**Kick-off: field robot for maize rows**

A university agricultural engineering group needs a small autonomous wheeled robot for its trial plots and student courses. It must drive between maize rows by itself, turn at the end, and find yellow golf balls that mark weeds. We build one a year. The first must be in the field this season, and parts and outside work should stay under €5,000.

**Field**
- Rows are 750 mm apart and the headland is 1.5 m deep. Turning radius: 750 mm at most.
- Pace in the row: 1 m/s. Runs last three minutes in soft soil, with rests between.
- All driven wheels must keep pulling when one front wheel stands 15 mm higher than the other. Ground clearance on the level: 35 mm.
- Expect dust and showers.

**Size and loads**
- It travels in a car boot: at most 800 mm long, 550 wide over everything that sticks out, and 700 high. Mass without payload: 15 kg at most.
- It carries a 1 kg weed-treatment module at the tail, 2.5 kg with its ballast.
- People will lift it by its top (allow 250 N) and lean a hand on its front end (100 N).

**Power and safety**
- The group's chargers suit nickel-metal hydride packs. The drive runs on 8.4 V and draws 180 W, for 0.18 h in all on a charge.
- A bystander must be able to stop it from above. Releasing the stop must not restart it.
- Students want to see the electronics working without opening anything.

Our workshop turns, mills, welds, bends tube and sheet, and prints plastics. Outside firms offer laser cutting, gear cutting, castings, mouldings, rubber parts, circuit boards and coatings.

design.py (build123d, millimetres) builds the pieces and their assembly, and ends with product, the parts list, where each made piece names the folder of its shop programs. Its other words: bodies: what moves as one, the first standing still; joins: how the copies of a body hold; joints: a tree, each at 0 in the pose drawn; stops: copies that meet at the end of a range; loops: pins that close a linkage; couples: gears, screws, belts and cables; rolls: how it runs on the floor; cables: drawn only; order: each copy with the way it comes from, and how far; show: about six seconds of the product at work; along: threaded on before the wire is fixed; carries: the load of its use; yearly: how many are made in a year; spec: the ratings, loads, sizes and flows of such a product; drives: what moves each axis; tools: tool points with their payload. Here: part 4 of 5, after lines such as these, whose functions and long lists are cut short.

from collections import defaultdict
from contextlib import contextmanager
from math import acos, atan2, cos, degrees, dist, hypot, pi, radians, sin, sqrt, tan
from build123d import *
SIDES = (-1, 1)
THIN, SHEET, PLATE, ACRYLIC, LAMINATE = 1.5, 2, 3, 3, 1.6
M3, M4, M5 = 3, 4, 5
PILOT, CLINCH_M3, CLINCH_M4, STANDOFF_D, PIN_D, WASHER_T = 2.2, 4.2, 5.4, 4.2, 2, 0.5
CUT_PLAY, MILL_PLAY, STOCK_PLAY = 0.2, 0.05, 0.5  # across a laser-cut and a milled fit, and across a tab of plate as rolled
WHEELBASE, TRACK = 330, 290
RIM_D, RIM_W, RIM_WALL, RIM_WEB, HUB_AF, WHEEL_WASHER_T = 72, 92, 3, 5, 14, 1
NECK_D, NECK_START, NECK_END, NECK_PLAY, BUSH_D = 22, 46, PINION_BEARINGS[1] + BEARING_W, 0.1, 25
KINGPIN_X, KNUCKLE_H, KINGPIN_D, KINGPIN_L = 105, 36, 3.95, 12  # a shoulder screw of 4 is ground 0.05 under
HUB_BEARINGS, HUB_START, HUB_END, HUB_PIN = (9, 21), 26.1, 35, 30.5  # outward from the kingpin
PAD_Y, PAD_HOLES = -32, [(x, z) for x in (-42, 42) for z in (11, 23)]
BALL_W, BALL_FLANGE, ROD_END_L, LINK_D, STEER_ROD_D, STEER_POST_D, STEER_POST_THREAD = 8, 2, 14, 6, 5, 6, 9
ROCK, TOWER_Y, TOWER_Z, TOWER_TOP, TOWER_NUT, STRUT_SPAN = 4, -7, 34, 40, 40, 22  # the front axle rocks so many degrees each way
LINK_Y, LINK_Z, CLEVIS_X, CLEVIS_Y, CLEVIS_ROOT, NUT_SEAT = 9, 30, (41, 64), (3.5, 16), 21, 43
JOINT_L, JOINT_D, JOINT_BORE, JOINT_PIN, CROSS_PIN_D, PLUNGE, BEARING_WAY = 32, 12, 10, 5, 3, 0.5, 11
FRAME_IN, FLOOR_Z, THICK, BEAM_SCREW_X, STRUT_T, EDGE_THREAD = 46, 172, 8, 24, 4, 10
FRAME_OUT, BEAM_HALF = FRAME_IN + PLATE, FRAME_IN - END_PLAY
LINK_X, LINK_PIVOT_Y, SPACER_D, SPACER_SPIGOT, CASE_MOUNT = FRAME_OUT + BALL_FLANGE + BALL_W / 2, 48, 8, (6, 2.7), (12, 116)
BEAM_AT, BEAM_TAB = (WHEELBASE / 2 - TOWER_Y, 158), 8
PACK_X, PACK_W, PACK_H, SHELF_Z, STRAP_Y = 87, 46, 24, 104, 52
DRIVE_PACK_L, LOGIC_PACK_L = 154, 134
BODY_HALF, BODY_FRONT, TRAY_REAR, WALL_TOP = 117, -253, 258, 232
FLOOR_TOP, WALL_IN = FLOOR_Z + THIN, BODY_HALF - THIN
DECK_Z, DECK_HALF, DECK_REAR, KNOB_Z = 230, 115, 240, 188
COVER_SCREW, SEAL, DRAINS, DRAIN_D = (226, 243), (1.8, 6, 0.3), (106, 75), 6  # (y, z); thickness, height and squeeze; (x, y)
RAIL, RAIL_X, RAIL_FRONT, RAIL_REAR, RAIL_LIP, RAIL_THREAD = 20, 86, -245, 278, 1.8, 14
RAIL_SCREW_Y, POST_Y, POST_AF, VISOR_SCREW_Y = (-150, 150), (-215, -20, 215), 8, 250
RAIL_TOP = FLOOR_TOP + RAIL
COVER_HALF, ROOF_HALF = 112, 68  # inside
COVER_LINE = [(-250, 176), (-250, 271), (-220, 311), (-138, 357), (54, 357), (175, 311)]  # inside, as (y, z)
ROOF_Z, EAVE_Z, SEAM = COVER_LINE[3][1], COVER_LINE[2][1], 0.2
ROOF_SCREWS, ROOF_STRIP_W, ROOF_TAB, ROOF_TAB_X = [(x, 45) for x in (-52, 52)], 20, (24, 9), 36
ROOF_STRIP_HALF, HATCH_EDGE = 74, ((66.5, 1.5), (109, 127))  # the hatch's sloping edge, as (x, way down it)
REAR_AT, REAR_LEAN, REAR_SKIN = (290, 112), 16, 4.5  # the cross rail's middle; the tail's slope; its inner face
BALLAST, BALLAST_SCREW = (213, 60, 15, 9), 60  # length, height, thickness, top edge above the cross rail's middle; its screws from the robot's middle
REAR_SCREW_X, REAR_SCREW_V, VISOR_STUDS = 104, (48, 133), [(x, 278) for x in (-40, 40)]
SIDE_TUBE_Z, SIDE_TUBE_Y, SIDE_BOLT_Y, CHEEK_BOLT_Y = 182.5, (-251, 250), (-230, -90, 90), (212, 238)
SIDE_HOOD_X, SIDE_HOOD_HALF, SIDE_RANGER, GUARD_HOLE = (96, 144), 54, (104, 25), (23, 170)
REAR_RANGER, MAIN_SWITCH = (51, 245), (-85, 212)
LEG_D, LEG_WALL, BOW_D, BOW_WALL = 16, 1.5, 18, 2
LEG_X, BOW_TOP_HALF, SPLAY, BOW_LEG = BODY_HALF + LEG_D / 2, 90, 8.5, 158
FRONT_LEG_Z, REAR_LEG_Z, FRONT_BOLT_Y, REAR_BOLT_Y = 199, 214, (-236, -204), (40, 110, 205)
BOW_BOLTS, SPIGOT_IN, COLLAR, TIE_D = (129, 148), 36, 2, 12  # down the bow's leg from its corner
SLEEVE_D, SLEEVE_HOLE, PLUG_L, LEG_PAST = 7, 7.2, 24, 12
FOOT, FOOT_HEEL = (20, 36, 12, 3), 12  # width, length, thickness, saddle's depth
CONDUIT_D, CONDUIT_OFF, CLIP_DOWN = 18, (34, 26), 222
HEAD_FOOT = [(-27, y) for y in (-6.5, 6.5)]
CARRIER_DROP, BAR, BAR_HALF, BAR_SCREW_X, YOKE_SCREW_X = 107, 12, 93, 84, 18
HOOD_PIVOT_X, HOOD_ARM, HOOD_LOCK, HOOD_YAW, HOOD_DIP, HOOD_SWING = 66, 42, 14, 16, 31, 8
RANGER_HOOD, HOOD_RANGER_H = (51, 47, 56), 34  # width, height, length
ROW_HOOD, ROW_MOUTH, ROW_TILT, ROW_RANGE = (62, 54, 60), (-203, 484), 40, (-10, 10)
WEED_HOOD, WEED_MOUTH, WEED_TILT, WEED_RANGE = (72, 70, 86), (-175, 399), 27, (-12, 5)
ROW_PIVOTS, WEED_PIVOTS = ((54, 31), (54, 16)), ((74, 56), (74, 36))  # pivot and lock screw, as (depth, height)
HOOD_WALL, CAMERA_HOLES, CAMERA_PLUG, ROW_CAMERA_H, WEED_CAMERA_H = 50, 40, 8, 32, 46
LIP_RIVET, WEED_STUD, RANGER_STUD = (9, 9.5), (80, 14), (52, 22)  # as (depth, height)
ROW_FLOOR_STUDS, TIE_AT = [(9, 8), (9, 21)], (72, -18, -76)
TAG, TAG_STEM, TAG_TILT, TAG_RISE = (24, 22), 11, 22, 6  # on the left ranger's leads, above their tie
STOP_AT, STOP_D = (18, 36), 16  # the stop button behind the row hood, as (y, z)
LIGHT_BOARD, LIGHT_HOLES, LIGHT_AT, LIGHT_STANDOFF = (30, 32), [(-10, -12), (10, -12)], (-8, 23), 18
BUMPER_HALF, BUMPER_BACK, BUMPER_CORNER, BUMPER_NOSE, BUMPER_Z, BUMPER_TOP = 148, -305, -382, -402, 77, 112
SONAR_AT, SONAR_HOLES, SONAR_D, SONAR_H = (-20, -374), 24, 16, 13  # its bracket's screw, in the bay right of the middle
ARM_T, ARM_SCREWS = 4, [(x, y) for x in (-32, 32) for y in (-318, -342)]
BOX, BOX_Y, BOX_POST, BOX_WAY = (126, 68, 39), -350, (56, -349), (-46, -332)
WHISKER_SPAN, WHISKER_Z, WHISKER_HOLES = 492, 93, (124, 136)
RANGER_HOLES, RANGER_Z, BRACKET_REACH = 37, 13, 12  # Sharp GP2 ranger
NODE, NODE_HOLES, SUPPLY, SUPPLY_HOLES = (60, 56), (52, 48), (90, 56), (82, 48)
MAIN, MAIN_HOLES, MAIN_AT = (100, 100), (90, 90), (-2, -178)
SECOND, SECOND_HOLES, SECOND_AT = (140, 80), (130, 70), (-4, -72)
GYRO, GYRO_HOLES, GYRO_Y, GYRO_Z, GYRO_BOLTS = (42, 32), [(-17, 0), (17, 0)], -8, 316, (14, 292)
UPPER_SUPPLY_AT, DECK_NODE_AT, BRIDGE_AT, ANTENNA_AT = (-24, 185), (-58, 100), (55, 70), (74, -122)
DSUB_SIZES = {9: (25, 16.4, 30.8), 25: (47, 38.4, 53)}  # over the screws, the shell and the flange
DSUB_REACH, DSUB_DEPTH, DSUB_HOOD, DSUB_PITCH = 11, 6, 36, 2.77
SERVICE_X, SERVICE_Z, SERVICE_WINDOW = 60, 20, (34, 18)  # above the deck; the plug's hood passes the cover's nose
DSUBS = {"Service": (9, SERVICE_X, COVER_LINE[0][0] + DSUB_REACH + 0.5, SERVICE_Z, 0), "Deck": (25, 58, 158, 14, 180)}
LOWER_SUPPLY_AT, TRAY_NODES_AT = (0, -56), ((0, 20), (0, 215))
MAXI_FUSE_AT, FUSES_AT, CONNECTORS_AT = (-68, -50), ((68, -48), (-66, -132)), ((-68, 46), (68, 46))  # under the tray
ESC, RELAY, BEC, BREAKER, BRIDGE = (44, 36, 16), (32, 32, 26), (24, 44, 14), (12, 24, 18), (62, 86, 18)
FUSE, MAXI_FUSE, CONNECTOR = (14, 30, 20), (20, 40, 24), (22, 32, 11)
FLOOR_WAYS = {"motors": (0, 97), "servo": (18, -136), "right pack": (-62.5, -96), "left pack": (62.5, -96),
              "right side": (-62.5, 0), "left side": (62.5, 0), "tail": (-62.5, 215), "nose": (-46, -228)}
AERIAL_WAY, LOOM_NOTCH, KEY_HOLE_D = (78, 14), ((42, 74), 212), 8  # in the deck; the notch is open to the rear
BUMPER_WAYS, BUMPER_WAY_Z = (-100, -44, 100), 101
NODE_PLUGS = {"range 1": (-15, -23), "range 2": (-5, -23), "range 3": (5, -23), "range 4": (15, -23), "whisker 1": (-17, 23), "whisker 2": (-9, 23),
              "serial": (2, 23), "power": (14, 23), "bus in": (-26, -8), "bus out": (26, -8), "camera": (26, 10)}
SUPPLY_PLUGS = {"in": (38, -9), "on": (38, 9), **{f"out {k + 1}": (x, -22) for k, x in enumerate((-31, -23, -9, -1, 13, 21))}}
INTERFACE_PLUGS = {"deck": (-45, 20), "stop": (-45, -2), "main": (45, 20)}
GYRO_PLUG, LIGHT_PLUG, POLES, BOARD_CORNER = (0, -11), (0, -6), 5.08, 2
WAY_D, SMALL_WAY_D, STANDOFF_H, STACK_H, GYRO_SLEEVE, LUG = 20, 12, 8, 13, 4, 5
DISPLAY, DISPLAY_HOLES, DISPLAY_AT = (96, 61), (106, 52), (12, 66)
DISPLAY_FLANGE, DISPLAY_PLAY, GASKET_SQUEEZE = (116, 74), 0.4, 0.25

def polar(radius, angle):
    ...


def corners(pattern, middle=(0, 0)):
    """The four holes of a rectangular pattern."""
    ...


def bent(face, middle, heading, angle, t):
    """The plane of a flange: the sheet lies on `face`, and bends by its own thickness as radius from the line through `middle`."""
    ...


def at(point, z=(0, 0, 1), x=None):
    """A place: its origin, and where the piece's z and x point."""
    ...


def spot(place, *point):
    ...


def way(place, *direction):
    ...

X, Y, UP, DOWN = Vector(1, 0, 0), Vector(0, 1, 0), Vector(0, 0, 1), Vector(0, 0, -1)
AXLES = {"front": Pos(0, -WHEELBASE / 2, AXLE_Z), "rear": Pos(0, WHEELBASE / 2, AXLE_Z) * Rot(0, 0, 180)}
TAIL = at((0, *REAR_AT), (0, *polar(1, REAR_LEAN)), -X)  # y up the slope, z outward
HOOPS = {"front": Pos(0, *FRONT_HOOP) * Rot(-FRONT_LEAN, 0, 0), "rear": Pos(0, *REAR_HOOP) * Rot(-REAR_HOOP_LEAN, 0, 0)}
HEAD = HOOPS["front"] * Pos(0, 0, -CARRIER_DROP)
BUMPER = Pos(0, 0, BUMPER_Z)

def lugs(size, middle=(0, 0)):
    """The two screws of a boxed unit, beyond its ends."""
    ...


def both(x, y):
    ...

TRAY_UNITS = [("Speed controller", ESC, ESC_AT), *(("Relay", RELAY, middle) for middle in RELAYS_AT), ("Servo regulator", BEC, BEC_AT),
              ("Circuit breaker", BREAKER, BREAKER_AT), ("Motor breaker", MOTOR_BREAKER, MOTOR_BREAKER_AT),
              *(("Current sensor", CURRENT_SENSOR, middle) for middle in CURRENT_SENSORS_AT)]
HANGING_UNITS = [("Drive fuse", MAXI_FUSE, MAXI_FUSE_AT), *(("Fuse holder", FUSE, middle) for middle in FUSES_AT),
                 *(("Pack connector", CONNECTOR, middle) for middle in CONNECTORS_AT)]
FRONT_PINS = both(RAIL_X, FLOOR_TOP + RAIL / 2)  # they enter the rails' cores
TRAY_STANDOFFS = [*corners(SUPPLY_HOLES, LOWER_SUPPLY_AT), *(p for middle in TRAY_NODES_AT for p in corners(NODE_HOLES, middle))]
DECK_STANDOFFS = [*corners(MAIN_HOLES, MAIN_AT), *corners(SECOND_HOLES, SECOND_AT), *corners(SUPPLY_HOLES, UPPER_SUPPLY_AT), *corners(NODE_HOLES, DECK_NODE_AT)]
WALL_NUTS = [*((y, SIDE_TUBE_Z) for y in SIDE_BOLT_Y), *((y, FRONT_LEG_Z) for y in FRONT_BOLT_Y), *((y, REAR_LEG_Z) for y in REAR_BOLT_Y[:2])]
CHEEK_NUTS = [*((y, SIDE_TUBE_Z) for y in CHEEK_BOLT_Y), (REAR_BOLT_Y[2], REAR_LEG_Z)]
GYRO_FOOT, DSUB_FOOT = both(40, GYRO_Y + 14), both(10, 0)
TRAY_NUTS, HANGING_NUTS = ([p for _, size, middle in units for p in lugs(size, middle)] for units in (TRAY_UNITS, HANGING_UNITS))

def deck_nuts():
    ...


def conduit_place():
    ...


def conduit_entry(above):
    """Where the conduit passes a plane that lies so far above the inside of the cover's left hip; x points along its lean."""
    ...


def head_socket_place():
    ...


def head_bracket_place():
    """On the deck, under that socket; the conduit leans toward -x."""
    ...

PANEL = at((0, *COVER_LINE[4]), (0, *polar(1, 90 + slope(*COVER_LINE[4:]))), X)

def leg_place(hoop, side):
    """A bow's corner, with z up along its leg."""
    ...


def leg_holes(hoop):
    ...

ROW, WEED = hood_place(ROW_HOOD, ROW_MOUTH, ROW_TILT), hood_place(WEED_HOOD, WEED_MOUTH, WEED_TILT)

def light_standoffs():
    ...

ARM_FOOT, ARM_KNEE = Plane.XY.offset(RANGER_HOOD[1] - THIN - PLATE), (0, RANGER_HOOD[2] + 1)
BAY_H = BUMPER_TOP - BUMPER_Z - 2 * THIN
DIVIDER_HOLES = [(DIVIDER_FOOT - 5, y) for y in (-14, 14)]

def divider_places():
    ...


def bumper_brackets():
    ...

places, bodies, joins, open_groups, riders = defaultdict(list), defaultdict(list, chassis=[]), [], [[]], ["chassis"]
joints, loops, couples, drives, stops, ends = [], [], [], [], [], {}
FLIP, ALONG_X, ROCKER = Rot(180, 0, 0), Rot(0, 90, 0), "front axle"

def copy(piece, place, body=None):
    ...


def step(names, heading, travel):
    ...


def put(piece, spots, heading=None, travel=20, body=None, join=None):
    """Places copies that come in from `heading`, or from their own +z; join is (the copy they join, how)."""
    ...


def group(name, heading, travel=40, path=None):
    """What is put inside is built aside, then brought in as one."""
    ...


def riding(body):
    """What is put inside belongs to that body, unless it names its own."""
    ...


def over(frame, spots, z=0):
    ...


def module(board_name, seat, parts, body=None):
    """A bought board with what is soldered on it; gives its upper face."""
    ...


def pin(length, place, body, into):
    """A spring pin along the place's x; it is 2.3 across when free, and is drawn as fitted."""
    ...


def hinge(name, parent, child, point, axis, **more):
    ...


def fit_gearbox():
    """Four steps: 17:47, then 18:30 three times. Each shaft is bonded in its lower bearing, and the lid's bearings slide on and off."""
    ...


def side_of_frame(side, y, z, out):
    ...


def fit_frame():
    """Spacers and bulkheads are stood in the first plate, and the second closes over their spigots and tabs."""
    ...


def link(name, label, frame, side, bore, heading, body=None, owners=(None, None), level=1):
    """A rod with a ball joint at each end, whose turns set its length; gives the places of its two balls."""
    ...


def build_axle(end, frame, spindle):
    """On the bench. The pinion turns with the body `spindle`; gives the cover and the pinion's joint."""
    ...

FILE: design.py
def fit_axle(end, frame):
    """The axle's neck slides into the bulkhead's bush and is carried there while its links go on.
    The front axle rocks about that neck, so that all four wheels bear; the rear one is strutted."""
    rocks, inward = end == "front", way(frame, 0, 1, 0)
    body, spindle = (ROCKER, "front pinion") if rocks else ("chassis", "drive")
    with riding(body), group(f"{end} axle", -inward, 60):
        cover, joint = build_axle(end, frame, spindle)
    for s in SIDES:
        for level, name in ((1, "upper"), (-1, "lower")):
            label = f"{end} {'left' if way(frame, s, 0, 0).X > 0 else 'right'} {name} link"
            fork, pivot = link("Axle link", label, frame, s, way(frame, s, 0, 0), UP * level, label if rocks else None, (body, None), level)
            put("Cap screw M3x20", pivot * Pos(0, 0, BALL_W / 2), travel=21)
            nut = copy("Lock nut M3", frame * at((s * NUT_SEAT, LINK_Y, level * LINK_Z), X * -s, Y), body)
            open_groups[-1].append({"put": [nut], "path": [list(way(frame, -s * 8, 0, 0)), list(inward * -50)]})
            put("Cap screw M3x25", fork * Pos(0, 0, CLEVIS_X[1] - LINK_X), travel=26, body=body)
            if rocks:
                joints.append({"name": label, "type": "ball", "on": "chassis", "moves": label, "at": list(pivot.position), "axis": list(Y)})
                loops.append({"between": [label, body], "type": "ball", "at": list(fork.position)})
    pin(12, frame * at((0, NECK_END + JOINT_L - JOINT_PIN, 0), Y, DOWN), "drive", joint)
    beam = put("Cross beam", frame * at((0, TOWER_Y + THICK / 2, 0), -Y, X), UP, 55)
    for s in SIDES:
        put("Button screw M4x12", side_of_frame(s, spot(frame, 0, TOWER_Y, 0).Y, BEAM_AT[1], 0), travel=14)
    if rocks:
        hinge("rock", "chassis", body, frame.position, Y, range=[-ROCK, ROCK], holds_by="load", lifted=True)
        stops.extend({"joint": "rock", "at": s * ROCK, "between": [cover, beam]} for s in SIDES)
        hinge(spindle, body, spindle, frame.position, Y)
        loops.append({"between": ["drive", spindle], "at": list(spot(frame, JOINT_D / 3, NECK_END + JOINT_L / 2, 0)), "axis": list(X)})
    else:
        for s in SIDES:
            strut = frame * at((s * BEAM_HALF, TOWER_Y, TOWER_Z), X * s, UP)
            put("Strut", strut, travel=6)
            put("Cap screw M3x12", strut * Pos(STRUT_SPAN, 0, STRUT_T), travel=14)
            put("Lock nut M3", frame * at((s * TOWER_NUT, TOWER_Y, TOWER_Z), X * -s, Y), travel=5)
            put("Cap screw M3x16", strut * Pos(0, 0, STRUT_T), travel=17)
    put("Bumper arm" if rocks else "Distance module", BUMPER if rocks else frame, -inward, 10, body)
    put("Tapping screw 2.9x13", [frame * at((x, PAD_Y - (ARM_T if rocks else PLATE), z), -Y) for x, z in PAD_HOLES], travel=15, body=body)


def fit_wheels():
    for wheel in [name for name in ends if name.endswith("wheel")]:
        line = ends[wheel]
        middle, out = line * Pos(0, 0, TRACK / 2 - KINGPIN_X), way(line, 0, 0, 1)
        with group(wheel, out, 60):
            rim = put("Rim", middle, body=wheel)
            put("Tyre", at(middle.position, X, UP), out, 110, wheel, (rim, "glue"))
        put("Washer M5", line * Pos(0, 0, HUB_END + RIM_WEB), travel=60, body=wheel)
        put("Lock nut M5", line * Pos(0, 0, HUB_END + RIM_WEB + WHEEL_WASHER_T), travel=60, body=wheel)


def fit_packs():
    for s, rail in zip(SIDES, ("Drive", "Logic")):
        shelf = Pos(s * PACK_X, 0, SHELF_Z)
        name, cradle = put(f"{rail} pack", shelf, X * s, 120), f"{rail} cradle-1"
        for k in SIDES:
            strap = copy("Pack strap", shelf * Pos(0, k * STRAP_Y, 0))
            open_groups[-1].append({"put": [strap], "in_place": "tied"})
            joins.extend([[strap, name, "tie"], [strap, cradle, "tie"]])


def screwed_board(piece, frame, screws, body=None, length=STANDOFF_H):
    """A board on standoffs that are pressed into a sheet; the frame's z = 0 is that sheet's far face."""
    seat = frame * Pos(0, 0, length)
    name = put(piece, seat, travel=12, body=body)
    put("Button screw M3x6", over(seat, screws, LAMINATE), travel=8, body=body)
    return name, seat * Pos(0, 0, LAMINATE)


def standoffs(frame, spots, sheet, body=None, length=STANDOFF_H):
    put(f"Standoff M3x{length}", over(frame, spots), way(frame, 0, 0, -1), length + 2, body, (sheet, "press"))


def grommets(frame, spots, d=WAY_D, t=THIN, body=None):
    open_groups[-1].append({"put": [copy(f"Grommet {d}x{t}", place, body) for place in over(frame, spots)], "in_place": "opened"})


def clinch(d, frame, spots, sheet, z=0, under=False, body=None):
    """Nuts pressed into the face at z; `under` if that face looks along the frame's -z."""
    put(f"Clinch nut M{d}", [place * FLIP if under else place for place in over(frame, spots, z)], travel=3, body=body, join=(sheet, "press"))


def nuts(frame, spots, z, body=None):
    put("Nut M3", [place * FLIP for place in over(frame, spots, z)], travel=6, body=body)


def bolts_m3(frame, spots, t, length=6, body=None):
    """Screws and nuts through a thickness that lies under the frame's z = 0."""
    put(f"Button screw M3x{length}", over(frame, spots), travel=length + 2, body=body)
    nuts(frame, spots, -t, body)


def ranger(label, foot, heading, piece="Ranger", plug_up=True):
    """A sensor on its bracket."""
    face = foot * at((0, -BRACKET_REACH, RANGER_Z), -Y, -X if plug_up else X)
    ears = both((SONAR_HOLES if piece == "Sonar" else RANGER_HOLES) / 2, 0)
    with group(label, heading, 12):
        bracket = put(f"{piece} bracket", foot)
        clinch(M4, foot, [(0, 0)], bracket, SHEET)
        clinch(M3, face, ears, bracket, -SHEET, under=True)
        put(piece, face, travel=5)
        put("Button screw M3x6", over(face, ears, 1.5), travel=15)
    ends[label] = face


def wall_place(side, y, z, x=BODY_HALF):
    return at((side * x, y, z), X * side, Y)


def fit_tray():
    floor, top = Pos(0, 0, FLOOR_Z), Pos(0, 0, FLOOR_TOP)
    with group("tray", UP, 10):
        tray = put("Tray", floor)
        for s in SIDES:
            put("Clinch nut M4", [wall_place(s, y, z, WALL_IN) * FLIP for y, z in WALL_NUTS], travel=3, join=(tray, "press"))
        standoffs(floor, TRAY_STANDOFFS, tray)
        clinch(M3, floor, TRAY_NUTS, tray, under=True)
        clinch(M3, top, HANGING_NUTS, tray)
        grommets(floor, FLOOR_WAYS.values())
        for piece, size, middle in HANGING_UNITS:
            ends[put(piece, floor * Pos(*middle) * FLIP)] = floor * Pos(*middle)
            put("Button screw M3x6", [place * FLIP for place in over(floor, lugs(size, middle), -2)], travel=30)
        for s in SIDES:
            with group(f"rail {s}", UP, 70):
                put("Rail", at((s * RAIL_X, RAIL_FRONT, FLOOR_TOP + RAIL / 2), Y, X))
                spots = [Pos(s * RAIL_X, y, FLOOR_TOP) * FLIP for y in RAIL_SCREW_Y] + [Pos(s * RAIL_X, y, RAIL_TOP) for y in (*POST_Y, VISOR_SCREW_Y)]
                for place in spots:
                    put("Slot nut M4", place, Y, round(RAIL_REAR + 8 - place.position.Y))
            put("Button screw M4x6", [Pos(s * RAIL_X, y, FLOOR_Z) * FLIP for y in RAIL_SCREW_Y], travel=8)
            under = Pos(0, 0, FLOOR_Z - THIN) * Rot(0, 0, 90 - s * 90)
            put("Side hood", under, DOWN, 10)
            for k in SIDES:
                foot = under * Pos(SIDE_RANGER[0], k * SIDE_RANGER[1], 0) * Rot(0, 0, 90) * Rot(0, 180, 0)
                ranger(f"side ranger {s} {k}", foot, DOWN)
            put("Button screw M4x8", over(top, [(s * SIDE_RANGER[0], k * SIDE_RANGER[1]) for k in SIDES]), travel=10)
            ranger(f"rear ranger {s}", top * Pos(s * REAR_RANGER[0], REAR_RANGER[1], 0) * Rot(0, 0, 180), UP, plug_up=False)
        put("Button screw M4x6", [place * FLIP for place in over(floor, both(*REAR_RANGER))], travel=8)
    put("Button screw M4x10", over(top, corners((2 * BEAM_SCREW_X, 2 * BEAM_AT[0]))))
    ends["lower supply"] = screwed_board("Supply board", floor * Pos(*LOWER_SUPPLY_AT), corners(SUPPLY_HOLES))[1]
    for name, middle in zip(("side node", "rear node"), TRAY_NODES_AT):
        ends[name] = screwed_board("Sensor node", floor * Pos(*middle), corners(NODE_HOLES))[1]
    for piece, size, middle in TRAY_UNITS:
        ends[put(piece, top * Pos(*middle))] = top * Pos(*middle, size[2])
        put("Button screw M3x6", over(top, lugs(size, middle), 2), travel=30)
    ends["switch"] = wall_place(-1, *MAIN_SWITCH)
    put("Main switch", ends["switch"], X, 17)
    put("Switch nut", ends["switch"], travel=15)
    skin = TAIL * Pos(0, 0, REAR_SKIN)
    for s, hand in zip(SIDES, ("Right", "Left")):
        with group(f"{hand} cheek", Y, 70):
            cheek = put(f"{hand} cheek", skin)
            clinch(M4, skin, [(-s * REAR_SCREW_X, v) for v in REAR_SCREW_V], cheek, -SHEET, under=True)
            put("Clinch nut M4", [wall_place(s, y, z, WALL_IN - SHEET) * FLIP for y, z in CHEEK_NUTS], travel=3, join=(cheek, "press"))
        put(f"{hand} mudguard", Pos(s * BODY_HALF, 0, FLOOR_Z), X * s)
        put("Side tube", at((s * (LEG_X + THIN), 0, SIDE_TUBE_Z), Y, X * s), X * s)
        bolts = [wall_place(s, y, SIDE_TUBE_Z, BODY_HALF + THIN + LEG_D) for y in SIDE_BOLT_Y + CHEEK_BOLT_Y]
        put("Crush sleeve", bolts, travel=16)
        put("Button screw M4x25", bolts, travel=27)
    put("Rear visor", Pos(0, 0, RAIL_TOP), Y, 50)
    put("Button screw M4x6", over(Pos(0, 0, RAIL_TOP + THIN), both(RAIL_X, VISOR_SCREW_Y)), travel=8)
    put("Deck post", [Pos(x, y, RAIL_TOP) for row in POST_Y for x, y in both(RAIL_X, row)], travel=8)
    put("Rear plate", skin, Y, 30)
    put("Button screw M4x6", over(skin, both(REAR_SCREW_X, REAR_SCREW_V[0]), THIN))
    bolts_m3(Pos(0, 0, RAIL_TOP + THIN), VISOR_STUDS, THIN, 4)


def fit_boards(under, top):
    """All that the deck carries."""
    with group("head socket", UP, 10):
        put("Head bracket", head_bracket_place())
        put("Head socket", head_socket_place())
        put("Head socket nut", head_socket_place() * Pos(0, 0, -SHEET) * FLIP, travel=16)
    put("Button screw M3x6", over(head_bracket_place(), HEAD_FOOT, SHEET), travel=8)
    seat = under * Pos(*MAIN_AT, STANDOFF_H)
    put("Interface board", seat)
    ends["interface"] = seat * Pos(0, 0, LAMINATE)
    put("Board spacer", over(seat, corners(MAIN_HOLES), LAMINATE), travel=8)
    seat *= Pos(0, 0, LAMINATE + STACK_H)
    ends["main"] = module("Main controller", seat, ("Main chips", "Main terminal"))
    put("Button screw M3x6", over(ends["main"], corners(MAIN_HOLES)), travel=15)
    ends["second"] = module("Second controller", under * Pos(*SECOND_AT, STANDOFF_H), ("Second chips",))
    put("Button screw M3x6", over(ends["second"], corners(SECOND_HOLES)), travel=25)
    ends["upper supply"] = screwed_board("Supply board", under * Pos(*UPPER_SUPPLY_AT), corners(SUPPLY_HOLES))[1]
    ends["head node"] = screwed_board("Sensor node", under * Pos(*DECK_NODE_AT), corners(NODE_HOLES))[1]
    put("Wireless bridge", top * Pos(*BRIDGE_AT))
    put("Button screw M3x6", over(top, lugs(BRIDGE, BRIDGE_AT), 2))
    with group("gyro", UP, 10):
        stand = put("Gyro stand", top)
        plate, bolts = at((0, GYRO_Y, GYRO_Z), -Y, X), both(GYRO_BOLTS[0], GYRO_BOLTS[1] - GYRO_Z)
        clinch(M3, plate, bolts, stand, -SHEET, under=True)
        put("Gyro plate", plate)
        put("Button screw M3x6", over(plate, bolts, SHEET))
        put("Sleeve", over(plate, GYRO_HOLES, SHEET))
        put("Gyro board", plate * Pos(0, 0, SHEET + GYRO_SLEEVE))
        ends["gyro"] = plate * Pos(0, 0, SHEET + GYRO_SLEEVE + LAMINATE)
        put("Button screw M3x12", over(ends["gyro"], GYRO_HOLES))
        nuts(plate, GYRO_HOLES, 0)
    put("Button screw M3x6", over(top, GYRO_FOOT, SHEET))
    for (name, (poles, x, y, high, turn)), bracket in zip(DSUBS.items(), ("Socket bracket", "Loom bracket")):
        foot = top * Pos(x, y) * Rot(0, 0, turn)
        put(bracket, foot)
        put("Button screw M3x6", over(foot, DSUB_FOOT, THIN), travel=25)
        ends[name] = foot * at((0, THIN - DSUB_REACH, high), -Y, X)
        put(f"{name} socket", ends[name], way(foot, 0, 1, 0), 8)
        put("Button screw M3x6", over(ends[name], both(DSUB_SIZES[poles][0] / 2, 0), THIN), travel=8)


def fit_deck():
    """It is fitted out and wired on the bench, and passes through the cage with all its boards. One plug at its rear joins it to the tray's loom."""
    under, top = Pos(0, 0, DECK_Z - SHEET), Pos(0, 0, DECK_Z)
    with group("deck", None, path=[UP * 12, -Y * (DECK_REAR - BODY_FRONT + 10)]):
        deck = put("Deck", under)
        clinch(M4, at((0, COVER_LINE[0][0] + SHEET, KNOB_Z), Y), [(0, 0)], deck)
        for s in SIDES:
            clinch(M4, wall_place(s, *COVER_SCREW, COVER_HALF - SHEET), [(0, 0)], deck, under=True)
        standoffs(under, DECK_STANDOFFS, deck)
        clinch(M3, under, deck_nuts(), deck, under=True)
        grommets(under, [AERIAL_WAY], SMALL_WAY_D, SHEET)
        put("Antenna", top * Pos(*ANTENNA_AT), travel=10)
        put("Antenna nut", under * Pos(*ANTENNA_AT) * FLIP, travel=8)
        fit_boards(under, top)
    put("Button screw M4x10", over(top, [p for y in POST_Y for p in both(RAIL_X, y)]))
    put("Deck plug", ends["Deck"], travel=8, join=("Deck socket-1", "press"))  # held by its contacts' friction


def fit_covers():
    """For service: the conduit is pulled up with its plug, the front plate comes off, and the cover slides forward. The plug then goes back in."""
    face, roof = at((0, BODY_FRONT, 0), -Y, X), Pos(0, 0, ROOF_Z + ACRYLIC)
    with group("cover", -Y, DECK_REAR - BODY_FRONT + 10):
        cover = put("Cover", Pos(0, 0, DECK_Z))
        strip = put("Roof strip", roof)
        put("Roof tab", PANEL * Pos(ROOF_TAB_X, ROOF_TAB[1], ACRYLIC + CUT_PLAY + SHEET), travel=5, join=(strip, "glue"))
        put("Roof ledge", Pos(0, 0, ROOF_Z - SHEET), DOWN, 10)
        bolts_m3(roof * Pos(0, 0, SHEET), ROOF_SCREWS, ACRYLIC + 2 * SHEET, 10)
        put("Conduit collar", conduit_entry(ACRYLIC), travel=5, join=(cover, "glue"))
        for s in SIDES:
            put("Cover seal", Pos(s * (COVER_HALF + ACRYLIC + SEAL[0] / 2), 0, WALL_TOP - SEAL[2]), X * s, 5, join=(cover, "glue"))
    for s in SIDES:
        put("Button screw M4x8", wall_place(s, *COVER_SCREW, COVER_HALF + ACRYLIC), travel=10)
    with group("front plate", -Y, 20):
        plate = put("Front plate", face)
        put("Weld pin", [place * FLIP for place in over(face, FRONT_PINS)], join=(plate, "weld"))
    put("Knob", face * Pos(0, KNOB_Z, THIN))
    put("Socket cap", face * Pos(SERVICE_X, DECK_Z + SERVICE_Z, 0), join=(cover, "press"))
    plug = put("Head plug", head_socket_place(), travel=110, join=("Head socket-1", "press"))  # its break-away detent is drawn as a plain fit
    conduit = copy("Conduit", conduit_place())
    open_groups[-1].append({"put": [conduit], "in_place": "threaded"})
    joins.extend([[conduit, "Conduit clip-1", "clamp"], [conduit, plug, "glue"]])
    skin = TAIL * Pos(0, 0, REAR_SKIN)
    with group("hatch", None, path=[way(PANEL, 0, 16, 0), way(PANEL, 0, 0, 30)]):
        hatch, window, below = put("Rear panel", PANEL), PANEL * Pos(*DISPLAY_AT), way(PANEL, 0, 0, -1)
        for s in SIDES:
            a, b = (Vector(s * x, v) for x, v in HATCH_EDGE)
            edge = PANEL * at((a + b) / 2, (a - b) * s, UP.cross((a - b) * s))
            put("Hatch seal", edge, way(edge, 1, -1, 0).normalized(), 8, join=(hatch, "glue"))
        put("Display gasket", window * Pos(0, 0, -THIN), below, 4)
        ends["display"] = window * Pos(0, 0, GASKET_SQUEEZE - THIN)
        put("Display", ends["display"], below, 8)
        put("Button screw M3x8", over(window, corners(DISPLAY_HOLES), ACRYLIC))
    put("Rear strip", skin * Pos(0, 0, ACRYLIC))
    put("Button screw M4x10", over(skin, both(REAR_SCREW_X, REAR_SCREW_V[1]), ACRYLIC + THIN))


def fit_cage():
    with group("cage", UP, 300):
        bows = [put("Front bow", HOOPS["front"])]
        a, b = (HOOPS[hoop].position for hoop in ("front", "rear"))
        tie = put("Top tie", at((a + b) / 2, X, (b - a).normalized()), Y, 10, join=(bows[0], "weld"))
        put("Rear bow", HOOPS["rear"], (b - a).normalized(), 10, join=(tie, "weld"))  # TIG
        for hoop in HOOPS:
            for s, hand in zip(SIDES, ("Right", "Left")):
                corner = leg_place(hoop, s)
                along, joint = way(corner, 0, 0, 1), corner * Pos(0, 0, -BOW_LEG)
                with group(f"{hand} {hoop} leg", -along, SPIGOT_IN + 4):
                    leg = put(f"{hand} {hoop} leg", Pos(s * LEG_X, 0, 0))
                    if hoop == "rear" and s > 0:
                        put("Conduit clip", corner * Pos(0, 0, -CLIP_DOWN), travel=70, join=(leg, "clamp"))
                    if hoop == "rear":
                        put("Leg plug", TAIL * at((-s * LEG_X, 0, 0), Y, X), way(TAIL, 0, -1, 0), PLUG_L + 2, join=(leg, "glue"))
                    put("Spigot", joint, travel=25, join=(leg, "glue"))
                inner = BOW_D / 2 + (PLATE if hoop == "front" else 0)
                if hoop == "front":
                    put("Carrier bracket", HEAD * Pos(0, 0, -BAR / 2) * Rot(0, 0, 90 - s * 90), way(corner, -s, 0, 0), 10)
                bolts = [corner * at((0, 0, -d), X * s) for d in BOW_BOLTS[hoop == "rear":]]
                put("Button screw M4x25", [bolt * Pos(0, 0, BOW_D / 2) for bolt in bolts], travel=27)
                put("Nut M4" if hoop == "front" else "Lock nut M4", [bolt * Pos(0, 0, -inner) * FLIP for bolt in bolts], travel=8)
    for s in SIDES:
        put("Crush sleeve", [wall_place(s, *middle[1:], BODY_HALF + LEG_D) for hoop in HOOPS for middle, _ in leg_holes(hoop)], travel=16)
        put("Button screw M4x20", [wall_place(s, y, FRONT_LEG_Z, BODY_HALF + LEG_D) for y in FRONT_BOLT_Y], travel=22)
        put("Side plate", at((s * (BODY_HALF + LEG_D), sum(REAR_BOLT_Y[:2]) / 2, REAR_LEG_Z), X * s, Y * s))
        put("Button screw M4x25", [wall_place(s, y, REAR_LEG_Z, BODY_HALF + LEG_D + (THIN if y < REAR_BOLT_Y[2] else 0)) for y in REAR_BOLT_Y], travel=27)
    with group("tail", way(TAIL, 0, 0, 1), 25):
        put("Cross rail", TAIL * Pos(-BODY_HALF, 0, 0) * ALONG_X)
        inside, screws = TAIL * at((0, 0, -RAIL / 2), DOWN, Y), [(0, s * BALLAST_SCREW) for s in SIDES]
        put("Slot nut M4", over(inside, screws), X, BODY_HALF + 8 + BALLAST_SCREW)
        put("Ballast bar", inside)
        put("Button screw M4x20", over(inside, screws, BALLAST[2]), travel=22)
    for s in SIDES:
        foot = TAIL * at((s * (BODY_HALF + LEG_D), 0, 0), X * s, Y)
        put("Foot block", foot)
        put("Button screw M5x35", foot * Pos(0, 0, FOOT[2] - FOOT[3]), travel=37)


def rivet_hood(hood, size, stud, body):
    put("Rivet", hood * at((size[0] / 2, *LIP_RIVET), X), travel=6, body=body)
    for s in SIDES:
        side = hood * at((s * size[0] / 2, *stud), X * s, UP)
        put("Nut M3", side * Pos(0, 0, -THIN) * FLIP, way(hood, 0, 1, 0), 12, body)
        put("Button screw M3x6", side, travel=8, body=body)


def fit_camera(name, hood, size, pivots, swing, camera_h):
    body, label = f"{name.lower()} camera", name.lower()
    wall = hood * at((0, HOOD_WALL, 0), -Y, X)
    cheek = lambda s, out, facing=1: [hood * at((s * (size[0] / 2 + out), *p), X * s * facing) for p in pivots]
    with group(body, way(hood, 0, -1, 0), 40):
        floor = put(f"{name} hood floor", hood, body=body)
        standoffs(wall, both(CAMERA_HOLES / 2, camera_h), floor, body)
        grommets(wall, [(0, camera_h - CAMERA_PLUG)], SMALL_WAY_D, body=body)
        if name == "Weed":
            standoffs(wall, light_standoffs(), floor, body, LIGHT_STANDOFF)
            grommets(wall, [(LIGHT_AT[0], LIGHT_AT[1] + LIGHT_PLUG[1])], SMALL_WAY_D, body=body)
        else:
            bolts_m3(hood * Rot(0, 180, 0), [(-x, y) for x, y in ROW_FLOOR_STUDS], THIN, body=body)
        seat = wall * Pos(0, camera_h, STANDOFF_H)
        step([copy("Camera", seat, body), copy("Camera lens", seat * Pos(0, 4, LAMINATE), body)], way(wall, 0, 0, 1), 15)
        put("Button screw M3x6", over(seat, both(CAMERA_HOLES / 2, 0), LAMINATE), travel=8, body=body)
        ends[body] = seat
        if name == "Weed":
            ends["light"] = screwed_board("Light board", wall * Pos(*LIGHT_AT), LIGHT_HOLES, body, LIGHT_STANDOFF)[1]
        with group(f"{label} shell", way(hood, 0, 1, 0), size[2]):
            shell = put(f"{name} hood", hood, body=body)
            for s in SIDES:
                put("Clinch nut M3", cheek(s, -THIN, -1), travel=3, body=body, join=(shell, "press"))
        joins.append([shell, floor, "glue"])
        if name == "Weed":
            rivet_hood(hood, size, WEED_STUD, body)
    for s in SIDES:
        put("Wave washer M3", cheek(s, PLATE), travel=3, body=body)
    locks = [put("Button screw M3x8", cheek(s, PLATE + WASHER_T), travel=9, body=body)[1] for s in SIDES]
    hinge(f"{label} camera tilt", "chassis", body, spot(hood, 0, *pivots[0]), X, range=list(swing), holds_by=[locks[0], f"{name} yoke-1"])
    stops.extend({"joint": f"{label} camera tilt", "at": angle, "between": [locks[0], f"{name} yoke-1"]} for angle in swing)


def fit_head():
    top, under = HEAD * Pos(0, 0, BAR / 2), HEAD * Pos(0, 0, -BAR / 2) * FLIP
    with group("carrier", way(HEAD, 0, -1, 0), 40):
        put("Carrier bar", HEAD)
        for piece, face in (("Row yoke", top), ("Weed yoke", under)):
            put(piece, HEAD, way(face, 0, 0, 1), 10)
            put("Button screw M4x8", over(face, both(YOKE_SCREW_X, 0), PLATE), travel=10)
        ends["stop"] = HEAD * at((0, *STOP_AT), Y, X)
        step([copy("Stop switch", ends["stop"]), copy("Stop knob", ends["stop"])], way(HEAD, 0, 1, 0), 32)
        put("Stop nut", ends["stop"] * Pos(0, 0, -PLATE) * FLIP, travel=28)
    put("Button screw M4x10", over(under, both(BAR_SCREW_X, 0), PLATE), travel=12)
    arm = bent(ARM_FOOT, ARM_KNEE, 90, -HOOD_DIP, PLATE).location * Pos(0, HOOD_ARM, 0)
    for s, hand in zip(SIDES, ("right", "left")):
        body, pivot = f"{hand} ranger hood", top * Pos(s * HOOD_PIVOT_X, 0, 0)
        hood = pivot * Rot(0, 0, s * HOOD_YAW) * arm.inverse()
        with group(body, way(HEAD, 0, -1, 0), 30):
            floor = put("Ranger hood floor", hood, body=body)
            ends[body] = hood * at((0, HOOD_WALL - THIN, HOOD_RANGER_H), -Y, X)
            put("Ranger", ends[body], travel=5, body=body)
            put("Button screw M3x6", over(ends[body], both(RANGER_HOLES / 2, 0), 1.5), travel=15, body=body)
            nuts(ends[body], both(RANGER_HOLES / 2, 0), -THIN, body)
            with group(f"{hand} ranger shell", way(hood, 0, 0, 1), 50):
                shell = put("Ranger hood", hood, body=body)
                strip = put("Ranger arm", hood, way(hood, 0, 1, 0), 30, body, (shell, "glue"))
            joins.append([shell, floor, "glue"])
            rivet_hood(hood, RANGER_HOOD, RANGER_STUD, body)
        ends[f"{hand} tie"] = HEAD * Pos(s * TIE_AT[0], *TIE_AT[1:]) * Rot(0, 0, 90 - s * 90)
        open_groups[-1].append({"put": [copy("Cable tie", ends[f"{hand} tie"])], "in_place": "tied"})
        seats = [(0, 0), (-s * HOOD_LOCK, 0)]
        put("Wave washer M3", over(pivot, seats, PLATE), travel=3)
        lock = put("Button screw M3x8", over(pivot, seats, PLATE + WASHER_T), travel=10)[1]
        hinge(f"{hand} ranger aim", "chassis", body, pivot.position, way(HEAD, 0, 0, 1), range=[-HOOD_SWING, HOOD_SWING], holds_by=[lock, strip])
        stops.extend({"joint": f"{hand} ranger aim", "at": k * HOOD_SWING, "between": [lock, strip]} for k in SIDES)
    open_groups[-1].append({"put": [copy("Cable tag", ends["left tie"] * Pos(0, 0, TAG_RISE))], "in_place": "tied"})
    fit_camera("Weed", WEED, WEED_HOOD, WEED_PIVOTS, WEED_RANGE, WEED_CAMERA_H)
    fit_camera("Row", ROW, ROW_HOOD, ROW_PIVOTS, ROW_RANGE, ROW_CAMERA_H)

def fit_bumper():
    lid, under = Pos(0, 0, BUMPER_TOP - THIN), lambda place: Pos(0, 0, -THIN) * place * FLIP
    with group("bumper", UP, 10):
        floor = put("Bumper floor", BUMPER)
        clinch(M4, BUMPER, ARM_SCREWS, floor, THIN)
        for s in SIDES:
            ends[f"whisker {s}"] = at((0, BUMPER_BACK, WHISKER_Z), Y, X * s)
            clinch(M3, ends[f"whisker {s}"], [(x, 0) for x in WHISKER_HOLES], floor, -THIN, under=True)
        grommets(at((0, BUMPER_BACK, BUMPER_WAY_Z), -Y, X), [(x, 0) for x in BUMPER_WAYS], SMALL_WAY_D)
        for k, (foot, piece) in enumerate(zip(bumper_brackets(), 4 * ["Ranger"] + ["Sonar"])):
            ranger(f"bumper sensor {k}", foot, UP, piece)
        put("Button screw M4x6", [under(foot) for foot in bumper_brackets()], travel=8)
        for k, place in enumerate(divider_places()):
            with group(f"divider {k}", UP, 35):
                divider = put("Divider", place)
                clinch(M3, place, DIVIDER_HOLES, divider, SHEET)
                clinch(M3, place, [(DIVIDER_HOLES[0][0], 0)], divider, BAY_H - SHEET, under=True)
        put("Button screw M3x6", [under(place * Pos(*p)) for place in divider_places() for p in DIVIDER_HOLES], travel=8)
        for s in SIDES:
            put("Whisker", ends[f"whisker {s}"], travel=5)
            put("Button screw M3x6", over(ends[f"whisker {s}"], [(x, 0) for x in WHISKER_HOLES], 2), travel=8)
        with group("bumper top", UP, 10):
            top = put("Bumper top", lid)
            standoffs(lid, corners(NODE_HOLES, (0, BOX_Y)), top)
            grommets(lid, [BOX_WAY])
            put("Box post", over(lid, both(*BOX_POST), THIN))
            put("Button screw M3x6", [place * FLIP for place in over(lid, both(*BOX_POST))], travel=8)
        put("Button screw M3x6", [place * Pos(DIVIDER_HOLES[0][0], 0, BAY_H + THIN) for place in divider_places()], travel=8)
        ends["bumper node"] = screwed_board("Sensor node", lid * Pos(0, BOX_Y), corners(NODE_HOLES))[1]
        middle, wall_z = Pos(0, BOX_Y, BUMPER_TOP), (BOX[2] - ACRYLIC) / 2
        with group("box", UP, 45):
            cap = put("Box lid", middle * Pos(0, 0, BOX[2] - ACRYLIC))
            for piece, heading, half in (("Box side", Y, BOX[1] / 2), ("Box end", X, BOX[0] / 2)):
                put(piece, [middle * at(heading * s * (half - ACRYLIC) + UP * wall_z, heading * s, UP.cross(heading)) for s in SIDES], DOWN, 40, join=(cap, "glue"))
        put("Button screw M3x8", over(Pos(0, 0, BUMPER_TOP + BOX[2]), both(*BOX_POST)), travel=10)
    put("Button screw M4x8", [place * FLIP for place in over(BUMPER, ARM_SCREWS, -ARM_T)], travel=10)


fit_gearbox()
fit_frame()
for axle_end, axle_frame in AXLES.items():
    fit_axle(axle_end, axle_frame)
fit_tray()
fit_cage()
fit_head()
with riding(ROCKER):
    fit_bumper()
fit_deck()
fit_covers()
fit_wheels()
fit_packs()


# ---------------------------------------------------------------- Cables
# Drive rail: 8.4 V pack, 120 A connector, 60 A fuse, main relay (120 A), speed controller: 21 A rated and 85 A peak, on 6 mm2 leads.
# Motors: speed controller, 25 A breaker (3 s at stall), brake relay (120 A), both motors on 2.5 mm2 leads; the brake's loop holds only the relay.
# Servo rail: main relay, 12 A thermal breaker, 6 V 10 A regulator, a current sensor for each servo (4.2 A at stall); signals from the interface board.
#   A blocked servo draws 3.2 A against its saver; after 3 s over 2 A, or a minute over 1.2 A, the main controller stops the robot.
# Stop loop: 60 A fuse, 1 A fuse, first pole of the main switch, both motors' thermal switches, the motor breaker's signal contact,
#   stop button, both relays' coils, transistor on the interface board, ground.
# Logic rail: 7.2 V pack, connector, 5 A fuse, second pole of the main switch, lower supply board (3 x 5 V, 0.9 A in all:
#   the four nodes with their sensors), then the upper one (3 x 5 V, 1.6 A in all: both controllers, display, wireless bridge).
# The two grounds never meet: five signals to the drive and two back cross the interface board's optocouplers.
# Stop: any break in the stop loop, a pulled head or deck plug, or 0.3 s without the main controller's pulses clears a latch and drops both relays.
#   The main relay then cuts motors and servos; the brake relay takes the motors off the speed controller and shorts them.
#   Closing the loop again starts nothing. The main controller reads the loop and the servo rail, and sets its commands to rest;
#   only Start on the display, behind the hoops, makes it send the edge that sets the latch.
# Every lead between tray and deck passes the deck's plug (D-sub 25), and every lead of the head the plug at the conduit's foot.
# A sensor's or bus lead with several cores is one cable, and the small plugs and the ties that relieve them are left out
# Inputs: side node, four rangers; rear node, two rangers, the distance module and both current sensors; bumper node, four rangers, sonar and
#   whiskers; head node, two rangers, light sensor and, by its RS-232 driver, the weed camera; main controller, row camera, gyro and display.
# CAN: bumper node, main controller, second controller, head node, side node, rear node, with 120 ohms at both ends
#   and a TVS array at each bus socket of a node.

RED, BLACK, GREY, WHITE, BLUE = "#c0281e plastic", "black rubber", "#8d9096 plastic", "white plastic", "#2f5fb3 plastic"
MAIN_D, POWER_D, FEED_D, BUS_D, SIGNAL_D, WIRE_D = 5, 3, 2.2, 2.6, 1.8, 1.2
LOW, MIDDLE, HIGH, TOP = 204, 211, 219, 272  # levels: three under the deck, one above it
cables = []


def lead(d, finish, *route):
    """A cable through the corners of its route, rounded at each; a body's name says what carries the corners after it."""
    body, owners, points = "chassis", [], []
    for item in route:
        if isinstance(item, str):
            body = item
        else:
            owners.append(body)
            points.append(Vector(item))
    runs = [b - a for a, b in zip(points, points[1:])]
    needs = [0, *(tan(radians(a.get_angle(b)) / 2) + 1e-6 for a, b in zip(runs, runs[1:])), 0]
    fits = [(run.length - 0.2) / (a + b + 1e-6) for run, a, b in zip(runs, needs, needs[1:])]
    marks = [(owners[0], points[0], runs[0])]
    for k in range(1, len(runs)):
        back = needs[k] * min(fits[k - 1], fits[k], 6 + 3 * d)
        marks += [(owners[k], points[k] + run.normalized() * s * back, run) for s, run in zip(SIDES, runs[k - 1:])][back < 0.05:]
    marks.append((owners[-1], points[-1], runs[-1]))
    cables.append({"d": d, "finish": finish, "through": [[owner, list(point), list(run.normalized())] for owner, point, run in marks]})


def twin(*route, colours=(RED, BLACK), d=WIRE_D):
    """Single wires side by side along one route."""
    for k, colour in enumerate(colours):
        aside = Vector(0.75, 0.75) * d * (k - (len(colours) - 1) / 2)
        lead(d, colour, *(item if isinstance(item, str) else Vector(item) + aside for item in route))


def level(point, z):
    return Vector(*tuple(point)[:2], z)


def out_of(point, z):
    """From a terminal that faces up, to a level."""
    return point, level(point, z)


def into(point, z):
    return level(point, z), point


def passing(middle, seat, start, end):
    """Straight through a grommet, in one of ten seats round its middle."""
    place = Vector(middle) + polar(5, 36 * seat)
    return level(place, start), level(place, end)


def plug(name, socket):
    sockets = SUPPLY_PLUGS if "supply" in name else NODE_PLUGS
    return spot(ends[name], *sockets[socket])


def pole(name, socket, side):
    """The mouth of one pole of a screw terminal."""
    return plug(name, socket) + Y * side * POLES / 2 + X * 3.5


def behind(name, reach):
    """From the back of a ranger's plug."""
    return spot(ends[name], 0, -10, 1), spot(ends[name], 0, -10, -reach)


def to_interface(socket, reach):
    """From the right, in under the main controller."""
    end = spot(ends["interface"], *INTERFACE_PLUGS[socket])
    return end + (-reach, 0, 5.5), end + (-11, 0, 5.5), end


def to_loom(seat):
    """Along under the deck, up through its notch and into its plug, which has twelve seats."""
    u, v = 3.4 * (seat % 6) - 8.5, 6 * (seat // 6) - 3
    end, turn = (spot(ends["Deck"], u, v, DSUB_HOOD + out) for out in (0, 22 + v))
    return level(end - Y * 14, HIGH - v), level(turn, HIGH - v), turn, end


def deck_pins(x, reach):
    """From the back of the deck's socket."""
    return [spot(ends["Deck"], x, 0, -8 - out) for out in (0, reach)]


def tag(pole_side, throw, reach):
    """From a tag of the main switch, inward."""
    return [spot(ends["switch"], throw * 3.5, pole_side * 2.4, -THIN - 15 - out) for out in (0, reach)]


def end_of(name, size, end, across, reach):
    """From an end of a unit that hangs under the tray."""
    return [spot(ends[name], across, end * (size[1] / 2 + out), 2 - size[2] if size is CONNECTOR else -12) for out in (0, reach)]


def wire_packs():
    """Each pack's plus is fused before it passes the tray."""
    rails = ((-1, "right", DRIVE_PACK_L, MAIN_D, "Drive fuse-1", MAXI_FUSE, spot(ends["Speed controller-1"], -18, -13)),
             (1, "left", LOGIC_PACK_L, FEED_D, "Fuse holder-1", FUSE, pole("lower supply", "in", -1)))
    for k, (s, hand, length, d, fuse, size, back) in enumerate(rails):
        connector = f"Pack connector-{k + 1}"
        for across, colour in ((s * 5.5, RED), (-s * 5.5, BLACK)):
            end, turn = end_of(connector, CONNECTOR, 1, across, 31)
            start = Vector(s * (PACK_X - 9) + across / 2, length / 2, SHELF_Z + 17)
            lead(d, colour, start, (start.X - s * 6, turn.Y, start.Z), turn, end)
        lead(d, RED, *end_of(connector, CONNECTOR, -1, s * 5.5, 14), *end_of(fuse, size, 1, s * 4, 14)[::-1])
        lead(d, BLACK, *end_of(connector, CONNECTOR, -1, -s * 5.5, 30), level(FLOOR_WAYS[f"{hand} side"], HIGH), *into(back, HIGH))


def wire_drive():
    relay, brake, esc, regulator = (ends[name] for name in ("Relay-1", "Relay-2", "Speed controller-1", "Servo regulator-1"))
    feed, breaker = ends["Circuit breaker-1"], ends["Motor breaker-1"]
    jump = lambda d, colour, a, b, z=HIGH: lead(d, colour, *out_of(a, z), *into(b, z))
    start, turn = end_of("Drive fuse-1", MAXI_FUSE, -1, 4, 24)
    lead(MAIN_D, RED, start, turn, level(turn, HIGH), *into(spot(relay, -8, -9), HIGH))
    jump(MAIN_D, RED, spot(relay, 8, 9), spot(esc, -18, 13))
    jump(MAIN_D, RED, spot(esc, 18, -5), spot(breaker, -2, -10))
    jump(MAIN_D, RED, spot(breaker, 2, 10), spot(brake, 0, -11))
    jump(MAIN_D, BLACK, spot(esc, 18, 13), spot(brake, 8, 9))
    for s, name in zip(SIDES, ("right motor", "left motor")):
        for k, colour, end, z in ((-1, BLACK, spot(esc, 6 * s, -15), LOW), (1, RED, spot(brake, -9, -2 * s - 6), MIDDLE)):
            brush, x = spot(ends[name], 0, k * 12.4), s * (3.5 + k * 1.7)
            turn = Vector(brush.X, FLOOR_WAYS["motors"][1], brush.Z)
            lead(POWER_D, colour, brush, turn, (x, turn.Y, FLOOR_Z - 10), (x, turn.Y, z), *into(end, z))
    # Stop loop
    lead(POWER_D, RED, end_of("Drive fuse-1", MAXI_FUSE, -1, -2, 0)[0], end_of("Fuse holder-2", FUSE, 1, -4, 0)[0])
    lead(SIGNAL_D, BLUE, *end_of("Fuse holder-2", FUSE, 1, 4, 17), (FUSES_AT[1][0] + 4, -100, tag(-1, -1, 0)[0].Z), *tag(-1, -1, 16)[::-1])
    right, left = (ends[f"{hand} thermal switch"] for hand in ("right", "left"))
    tail = lambda switch, y, reach: [spot(switch, 0, y, out) for out in (0, reach)]
    down, up = (passing(FLOOR_WAYS["motors"], seat, HIGH - 4, right.position.Z) for seat in (7, 8))
    lead(WIRE_D, BLUE, *tag(-1, 1, 22), (tag(-1, 1, 22)[1].X, 60, HIGH), *down, *tail(right, -2, 18)[::-1])
    lead(WIRE_D, BLUE, *tail(right, 2, 10), *tail(left, -2, 10)[::-1])
    lead(WIRE_D, BLUE, *tail(left, 2, 18), *up[::-1], *into(spot(breaker, -4, 0), HIGH - 4))
    lead(WIRE_D, BLUE, *out_of(spot(breaker, 4, 0), HIGH + 3), (72, 120, HIGH + 3), *to_loom(11))
    for y, colour, seat in ((4, BLUE, 0), (11, WHITE, 1)):
        jump(SIGNAL_D, colour, spot(relay, -10, y), spot(brake, -10, y), MIDDLE)
        lead(SIGNAL_D, colour, *out_of(spot(brake, -7, y), HIGH + 3), *to_loom(seat))
    # Servos
    jump(FEED_D, RED, spot(relay, 8, -9), spot(feed, 0, 7), MIDDLE)
    jump(FEED_D, RED, spot(feed, 0, -7), spot(regulator, -6, -16), MIDDLE)
    jump(FEED_D, BLACK, spot(esc, -18, -5), spot(regulator, 6, -16), LOW)
    twin(*out_of(spot(regulator, 0, 18), HIGH - 3), *to_loom(10))
    lead(SIGNAL_D, WHITE, *out_of(spot(esc, 18, 4), HIGH - 3), *to_loom(9))
    for k, (end, body, socket, seat) in enumerate((("front", ROCKER, "servo", 0), ("rear", "chassis", "motors", 2.5))):
        servo, lane = ends[f"{end} steering"], 36 if end == "front" else 14
        loop = [spot(servo, 30, 0, 22), spot(servo, 30 + lane, 0, 22)]
        up = passing(FLOOR_WAYS[socket], seat, FLOOR_Z - 20, HIGH - 3)
        sensor, aside = ends[f"Current sensor-{k + 1}"], Vector(0.7, 0.7)
        jump(SIGNAL_D, RED, spot(regulator, 10 * k - 7, 8), spot(sensor, -3, -8), HIGH - 6)
        lead(SIGNAL_D, RED, body, *(p - aside for p in loop), "chassis", *(p - aside for p in up), *into(spot(sensor, 3, -8), HIGH - 3))
        lead(SIGNAL_D, BLACK, body, *(p + aside for p in loop), "chassis", *(p + aside for p in up), *into(spot(regulator, 10 * k - 3, 8), HIGH - 3))
        jump(SIGNAL_D, GREY, spot(sensor, 0, 8), plug("rear node", f"range {2 * k + 2}"), LOW + 3)
        lead(WIRE_D, WHITE, body, *(p - (2, 0, -2) for p in loop), "chassis", *(p - (2, 2, 0) for p in up), *to_loom(7 + k))


def wire_logic():
    main, second, bridge = ends["main"], ends["second"], Pos(*BRIDGE_AT, DECK_Z)
    lead(FEED_D, RED, *end_of("Fuse holder-1", FUSE, -1, -4, 29), (FUSES_AT[0][0] - 4, -92, MIDDLE), *tag(1, -1, 60)[::-1])
    lead(FEED_D, RED, *tag(1, 1, 60), *into(pole("lower supply", "in", 1), MIDDLE))
    for socket, node in (("out 3", "side node"), ("out 4", "rear node")):
        twin(*out_of(plug("lower supply", socket), MIDDLE), *into(plug(node, "power"), MIDDLE))
    for seat, source, x, end in ((2, "on", -14, plug("upper supply", "in")), (3, "out 5", -8, plug("head node", "power"))):
        twin(*out_of(plug("lower supply", source), HIGH + 3), *to_loom(seat))
        pins = deck_pins(x, 10 + seat)
        twin(*pins, level(pins[1], TOP - 10), *into(end, TOP - 10))
    pins = deck_pins(14, 18)
    lead(4, GREY, *pins, level((-96, pins[1].Y), pins[1].Z), *to_interface("deck", 49))
    for y, colour in ((-33, RED), (-23, WHITE)):
        lane = y - 55
        lead(FEED_D, colour, *out_of(plug("upper supply", "out 1") + X * (y + 28) / 4, TOP), (lane, 130, TOP), (lane, -20, TOP),
             (lane + 8, -70, TOP + 18), (lane + 4, -130, TOP - 8),
             *into(spot(main, -46, y, 10), TOP + 6))
    twin(*out_of(plug("upper supply", "out 3"), TOP + 6), (-74, 20, TOP + 6), (-74, -24, TOP + 6), *into(spot(second, -50, 32, 22), TOP + 6))
    twin(*out_of(plug("upper supply", "out 5"), TOP - 10), *into(spot(bridge, -18, 32, BRIDGE[2]), TOP - 10))
    back = lambda x: (spot(ends["display"], x, -27, -9), spot(ends["display"], x, -44, -9))
    twin(*out_of(plug("upper supply", "out 4"), TOP + 20), (-20, 50, TOP + 30), *back(-30)[::-1])
    lead(BUS_D, GREY, *back(20), (50, 40, TOP + 30), (50, -60, TOP + 22), *into(spot(main, 24, 41, 9), TOP + 14))
    # Ethernet, aerial, service socket, gyro, and the signals for the optocouplers
    socket = spot(bridge, -17, 12 - BRIDGE[1] / 2, 8.5)
    lead(4, WHITE, socket, socket - Y * 30, (socket.X + 24, 12, TOP + 24), (socket.X + 24, -40, TOP + 24), (20, -90, TOP + 20),
         *into(spot(main, 12, 41, 9), TOP + 10))
    lead(FEED_D, BLACK, *out_of(spot(bridge, 20, -32, BRIDGE[2]), TOP - 10), level(AERIAL_WAY, TOP - 10), level(AERIAL_WAY, MIDDLE + 3),
         *into(Vector(*ANTENNA_AT, DECK_Z - 8), MIDDLE + 3))
    service = [spot(ends["Service"], 0, 0, z) for z in (-8, -25)]
    lead(BUS_D, GREY, *service, level(service[1] + (-8, 10), TOP + 2), *into(spot(main, 34, -16, 9), TOP + 2))
    for x, colour in ((-3, WHITE), (-1, GREY), (1, BLACK), (3, RED)):
        lead(WIRE_D, colour, *(spot(ends["gyro"], x, GYRO_PLUG[1], out) for out in (0, 16)), (x, -70, TOP + 4), *into(spot(main, x, 41, 9), TOP + 4))
    edge = spot(ends["interface"], *INTERFACE_PLUGS["main"])
    lead(BUS_D, GREY, edge, edge + (20, 0, 4), level(edge + X * 20, TOP + 2), *into(spot(main, 34, INTERFACE_PLUGS["main"][1], 9), TOP + 2))
    # CAN
    lead(BUS_D, BLUE, *out_of(spot(main, -14, 41, 9), TOP + 2), *into(spot(second, -14, -32, 22), TOP + 2))
    lead(BUS_D, BLUE, *out_of(spot(second, -56, -32, 22), TOP), (-96, -60, TOP - 8), (-96, 60, TOP - 12), *into(plug("head node", "bus in"), TOP - 12))
    for x, start in ((0, out_of(plug("head node", "bus out"), TOP - 8)),
                     (6, (*out_of(spot(main, -30, 41, 9), TOP + 4), (-100, -60, TOP - 4), (-100, 136, TOP - 8)))):
        pins = deck_pins(x, 14 + x / 2)
        lead(BUS_D, BLUE, *start, level(pins[1], TOP - 8), *pins[::-1])
    lead(BUS_D, BLUE, *out_of(plug("side node", "bus in"), HIGH + 3), *to_loom(4))
    lead(BUS_D, BLUE, *out_of(plug("side node", "bus out"), MIDDLE), (30, 170, MIDDLE), *into(plug("rear node", "bus in"), MIDDLE))


def wire_sensors():
    for s, hand in zip(SIDES, ("right", "left")):
        for k in SIDES:
            start, turn = behind(f"side ranger {s} {k}", 20)
            up = passing(FLOOR_WAYS[f"{hand} side"], 2.5 * s * k, start.Z, LOW - 3)
            lead(SIGNAL_D, BLACK, start, turn, *up, *into(plug("side node", f"range {2 + s + (k > 0)}"), LOW - 3))
        start, under = spot(ends[f"rear ranger {s}"], 0, -12.4, 3.75), FLOOR_Z - 10
        lead(SIGNAL_D, RED, *out_of(start, under), *passing(FLOOR_WAYS["tail"], 2 - s, under, LOW - 3), *into(plug("rear node", f"range {2 + s}"), LOW - 3))
    lead(FEED_D, GREY, *out_of(spot(AXLES["rear"], 0, PAD_Y - 24, 29), FLOOR_Z - 22), *passing(FLOOR_WAYS["tail"], 8, FLOOR_Z - 22, LOW),
         *into(plug("rear node", "serial"), LOW))


def wire_bumper():
    """It rocks with the front axle; its two leads hang in a loop under the tray's nose."""
    z, lid, lane = BUMPER_WAY_Z, BUMPER_TOP + 26, BUMPER_BACK - 9
    to_node = lambda seat, socket: (*passing(BOX_WAY, seat, z, lid), *into(plug("bumper node", socket), lid))
    lead(SIGNAL_D, RED, ROCKER, *behind("bumper sensor 0", 14), (BOX_WAY[0] - 5, lane, z), *to_node(5, "range 2"))
    for k, seat, socket in ((1, 0, "range 3"), (2, 4, "range 1"), (3, 9, "range 4")):
        lead(SIGNAL_D, RED, ROCKER, *behind(f"bumper sensor {k}", 16), (BOX_WAY[0] + (-20 if k == 2 else 20), lane - 2, z), *to_node(seat, socket))
    lead(SIGNAL_D, BLACK, ROCKER, *(spot(ends["bumper sensor 4"], 0, -8.5, -out) for out in (0, 12)), (SONAR_AT[0], BOX_WAY[1] - 8, z), *to_node(8, "serial"))
    for s, x, seat in ((-1, BUMPER_WAYS[0], 6), (1, BUMPER_WAYS[2], 1)):
        foot = [spot(ends[f"whisker {s}"], sum(WHISKER_HOLES) / 2, 0, out) for out in (2, 11)]
        lead(SIGNAL_D, BLACK, ROCKER, *foot, (x, foot[1].Y, z), (x, lane - 2, z), (BOX_WAY[0] + s * 18, lane - 4, z), *to_node(seat, f"whisker {(s + 3) // 2}"))

    def down(seat):
        x = BUMPER_WAYS[1] + 2.5 - seat
        return *passing(FLOOR_WAYS["nose"], seat, LOW, z + 36), ROCKER, (x, BODY_FRONT + 12, z - 12), (x, BODY_FRONT - 24, z), (x, lane, z)

    twin(*out_of(plug("lower supply", "out 6"), LOW), *down(1), *to_node(2, "power"))
    lead(BUS_D, BLUE, *to_loom(5)[::-1], (60, -100, HIGH), *down(4), *to_node(3, "bus in"))
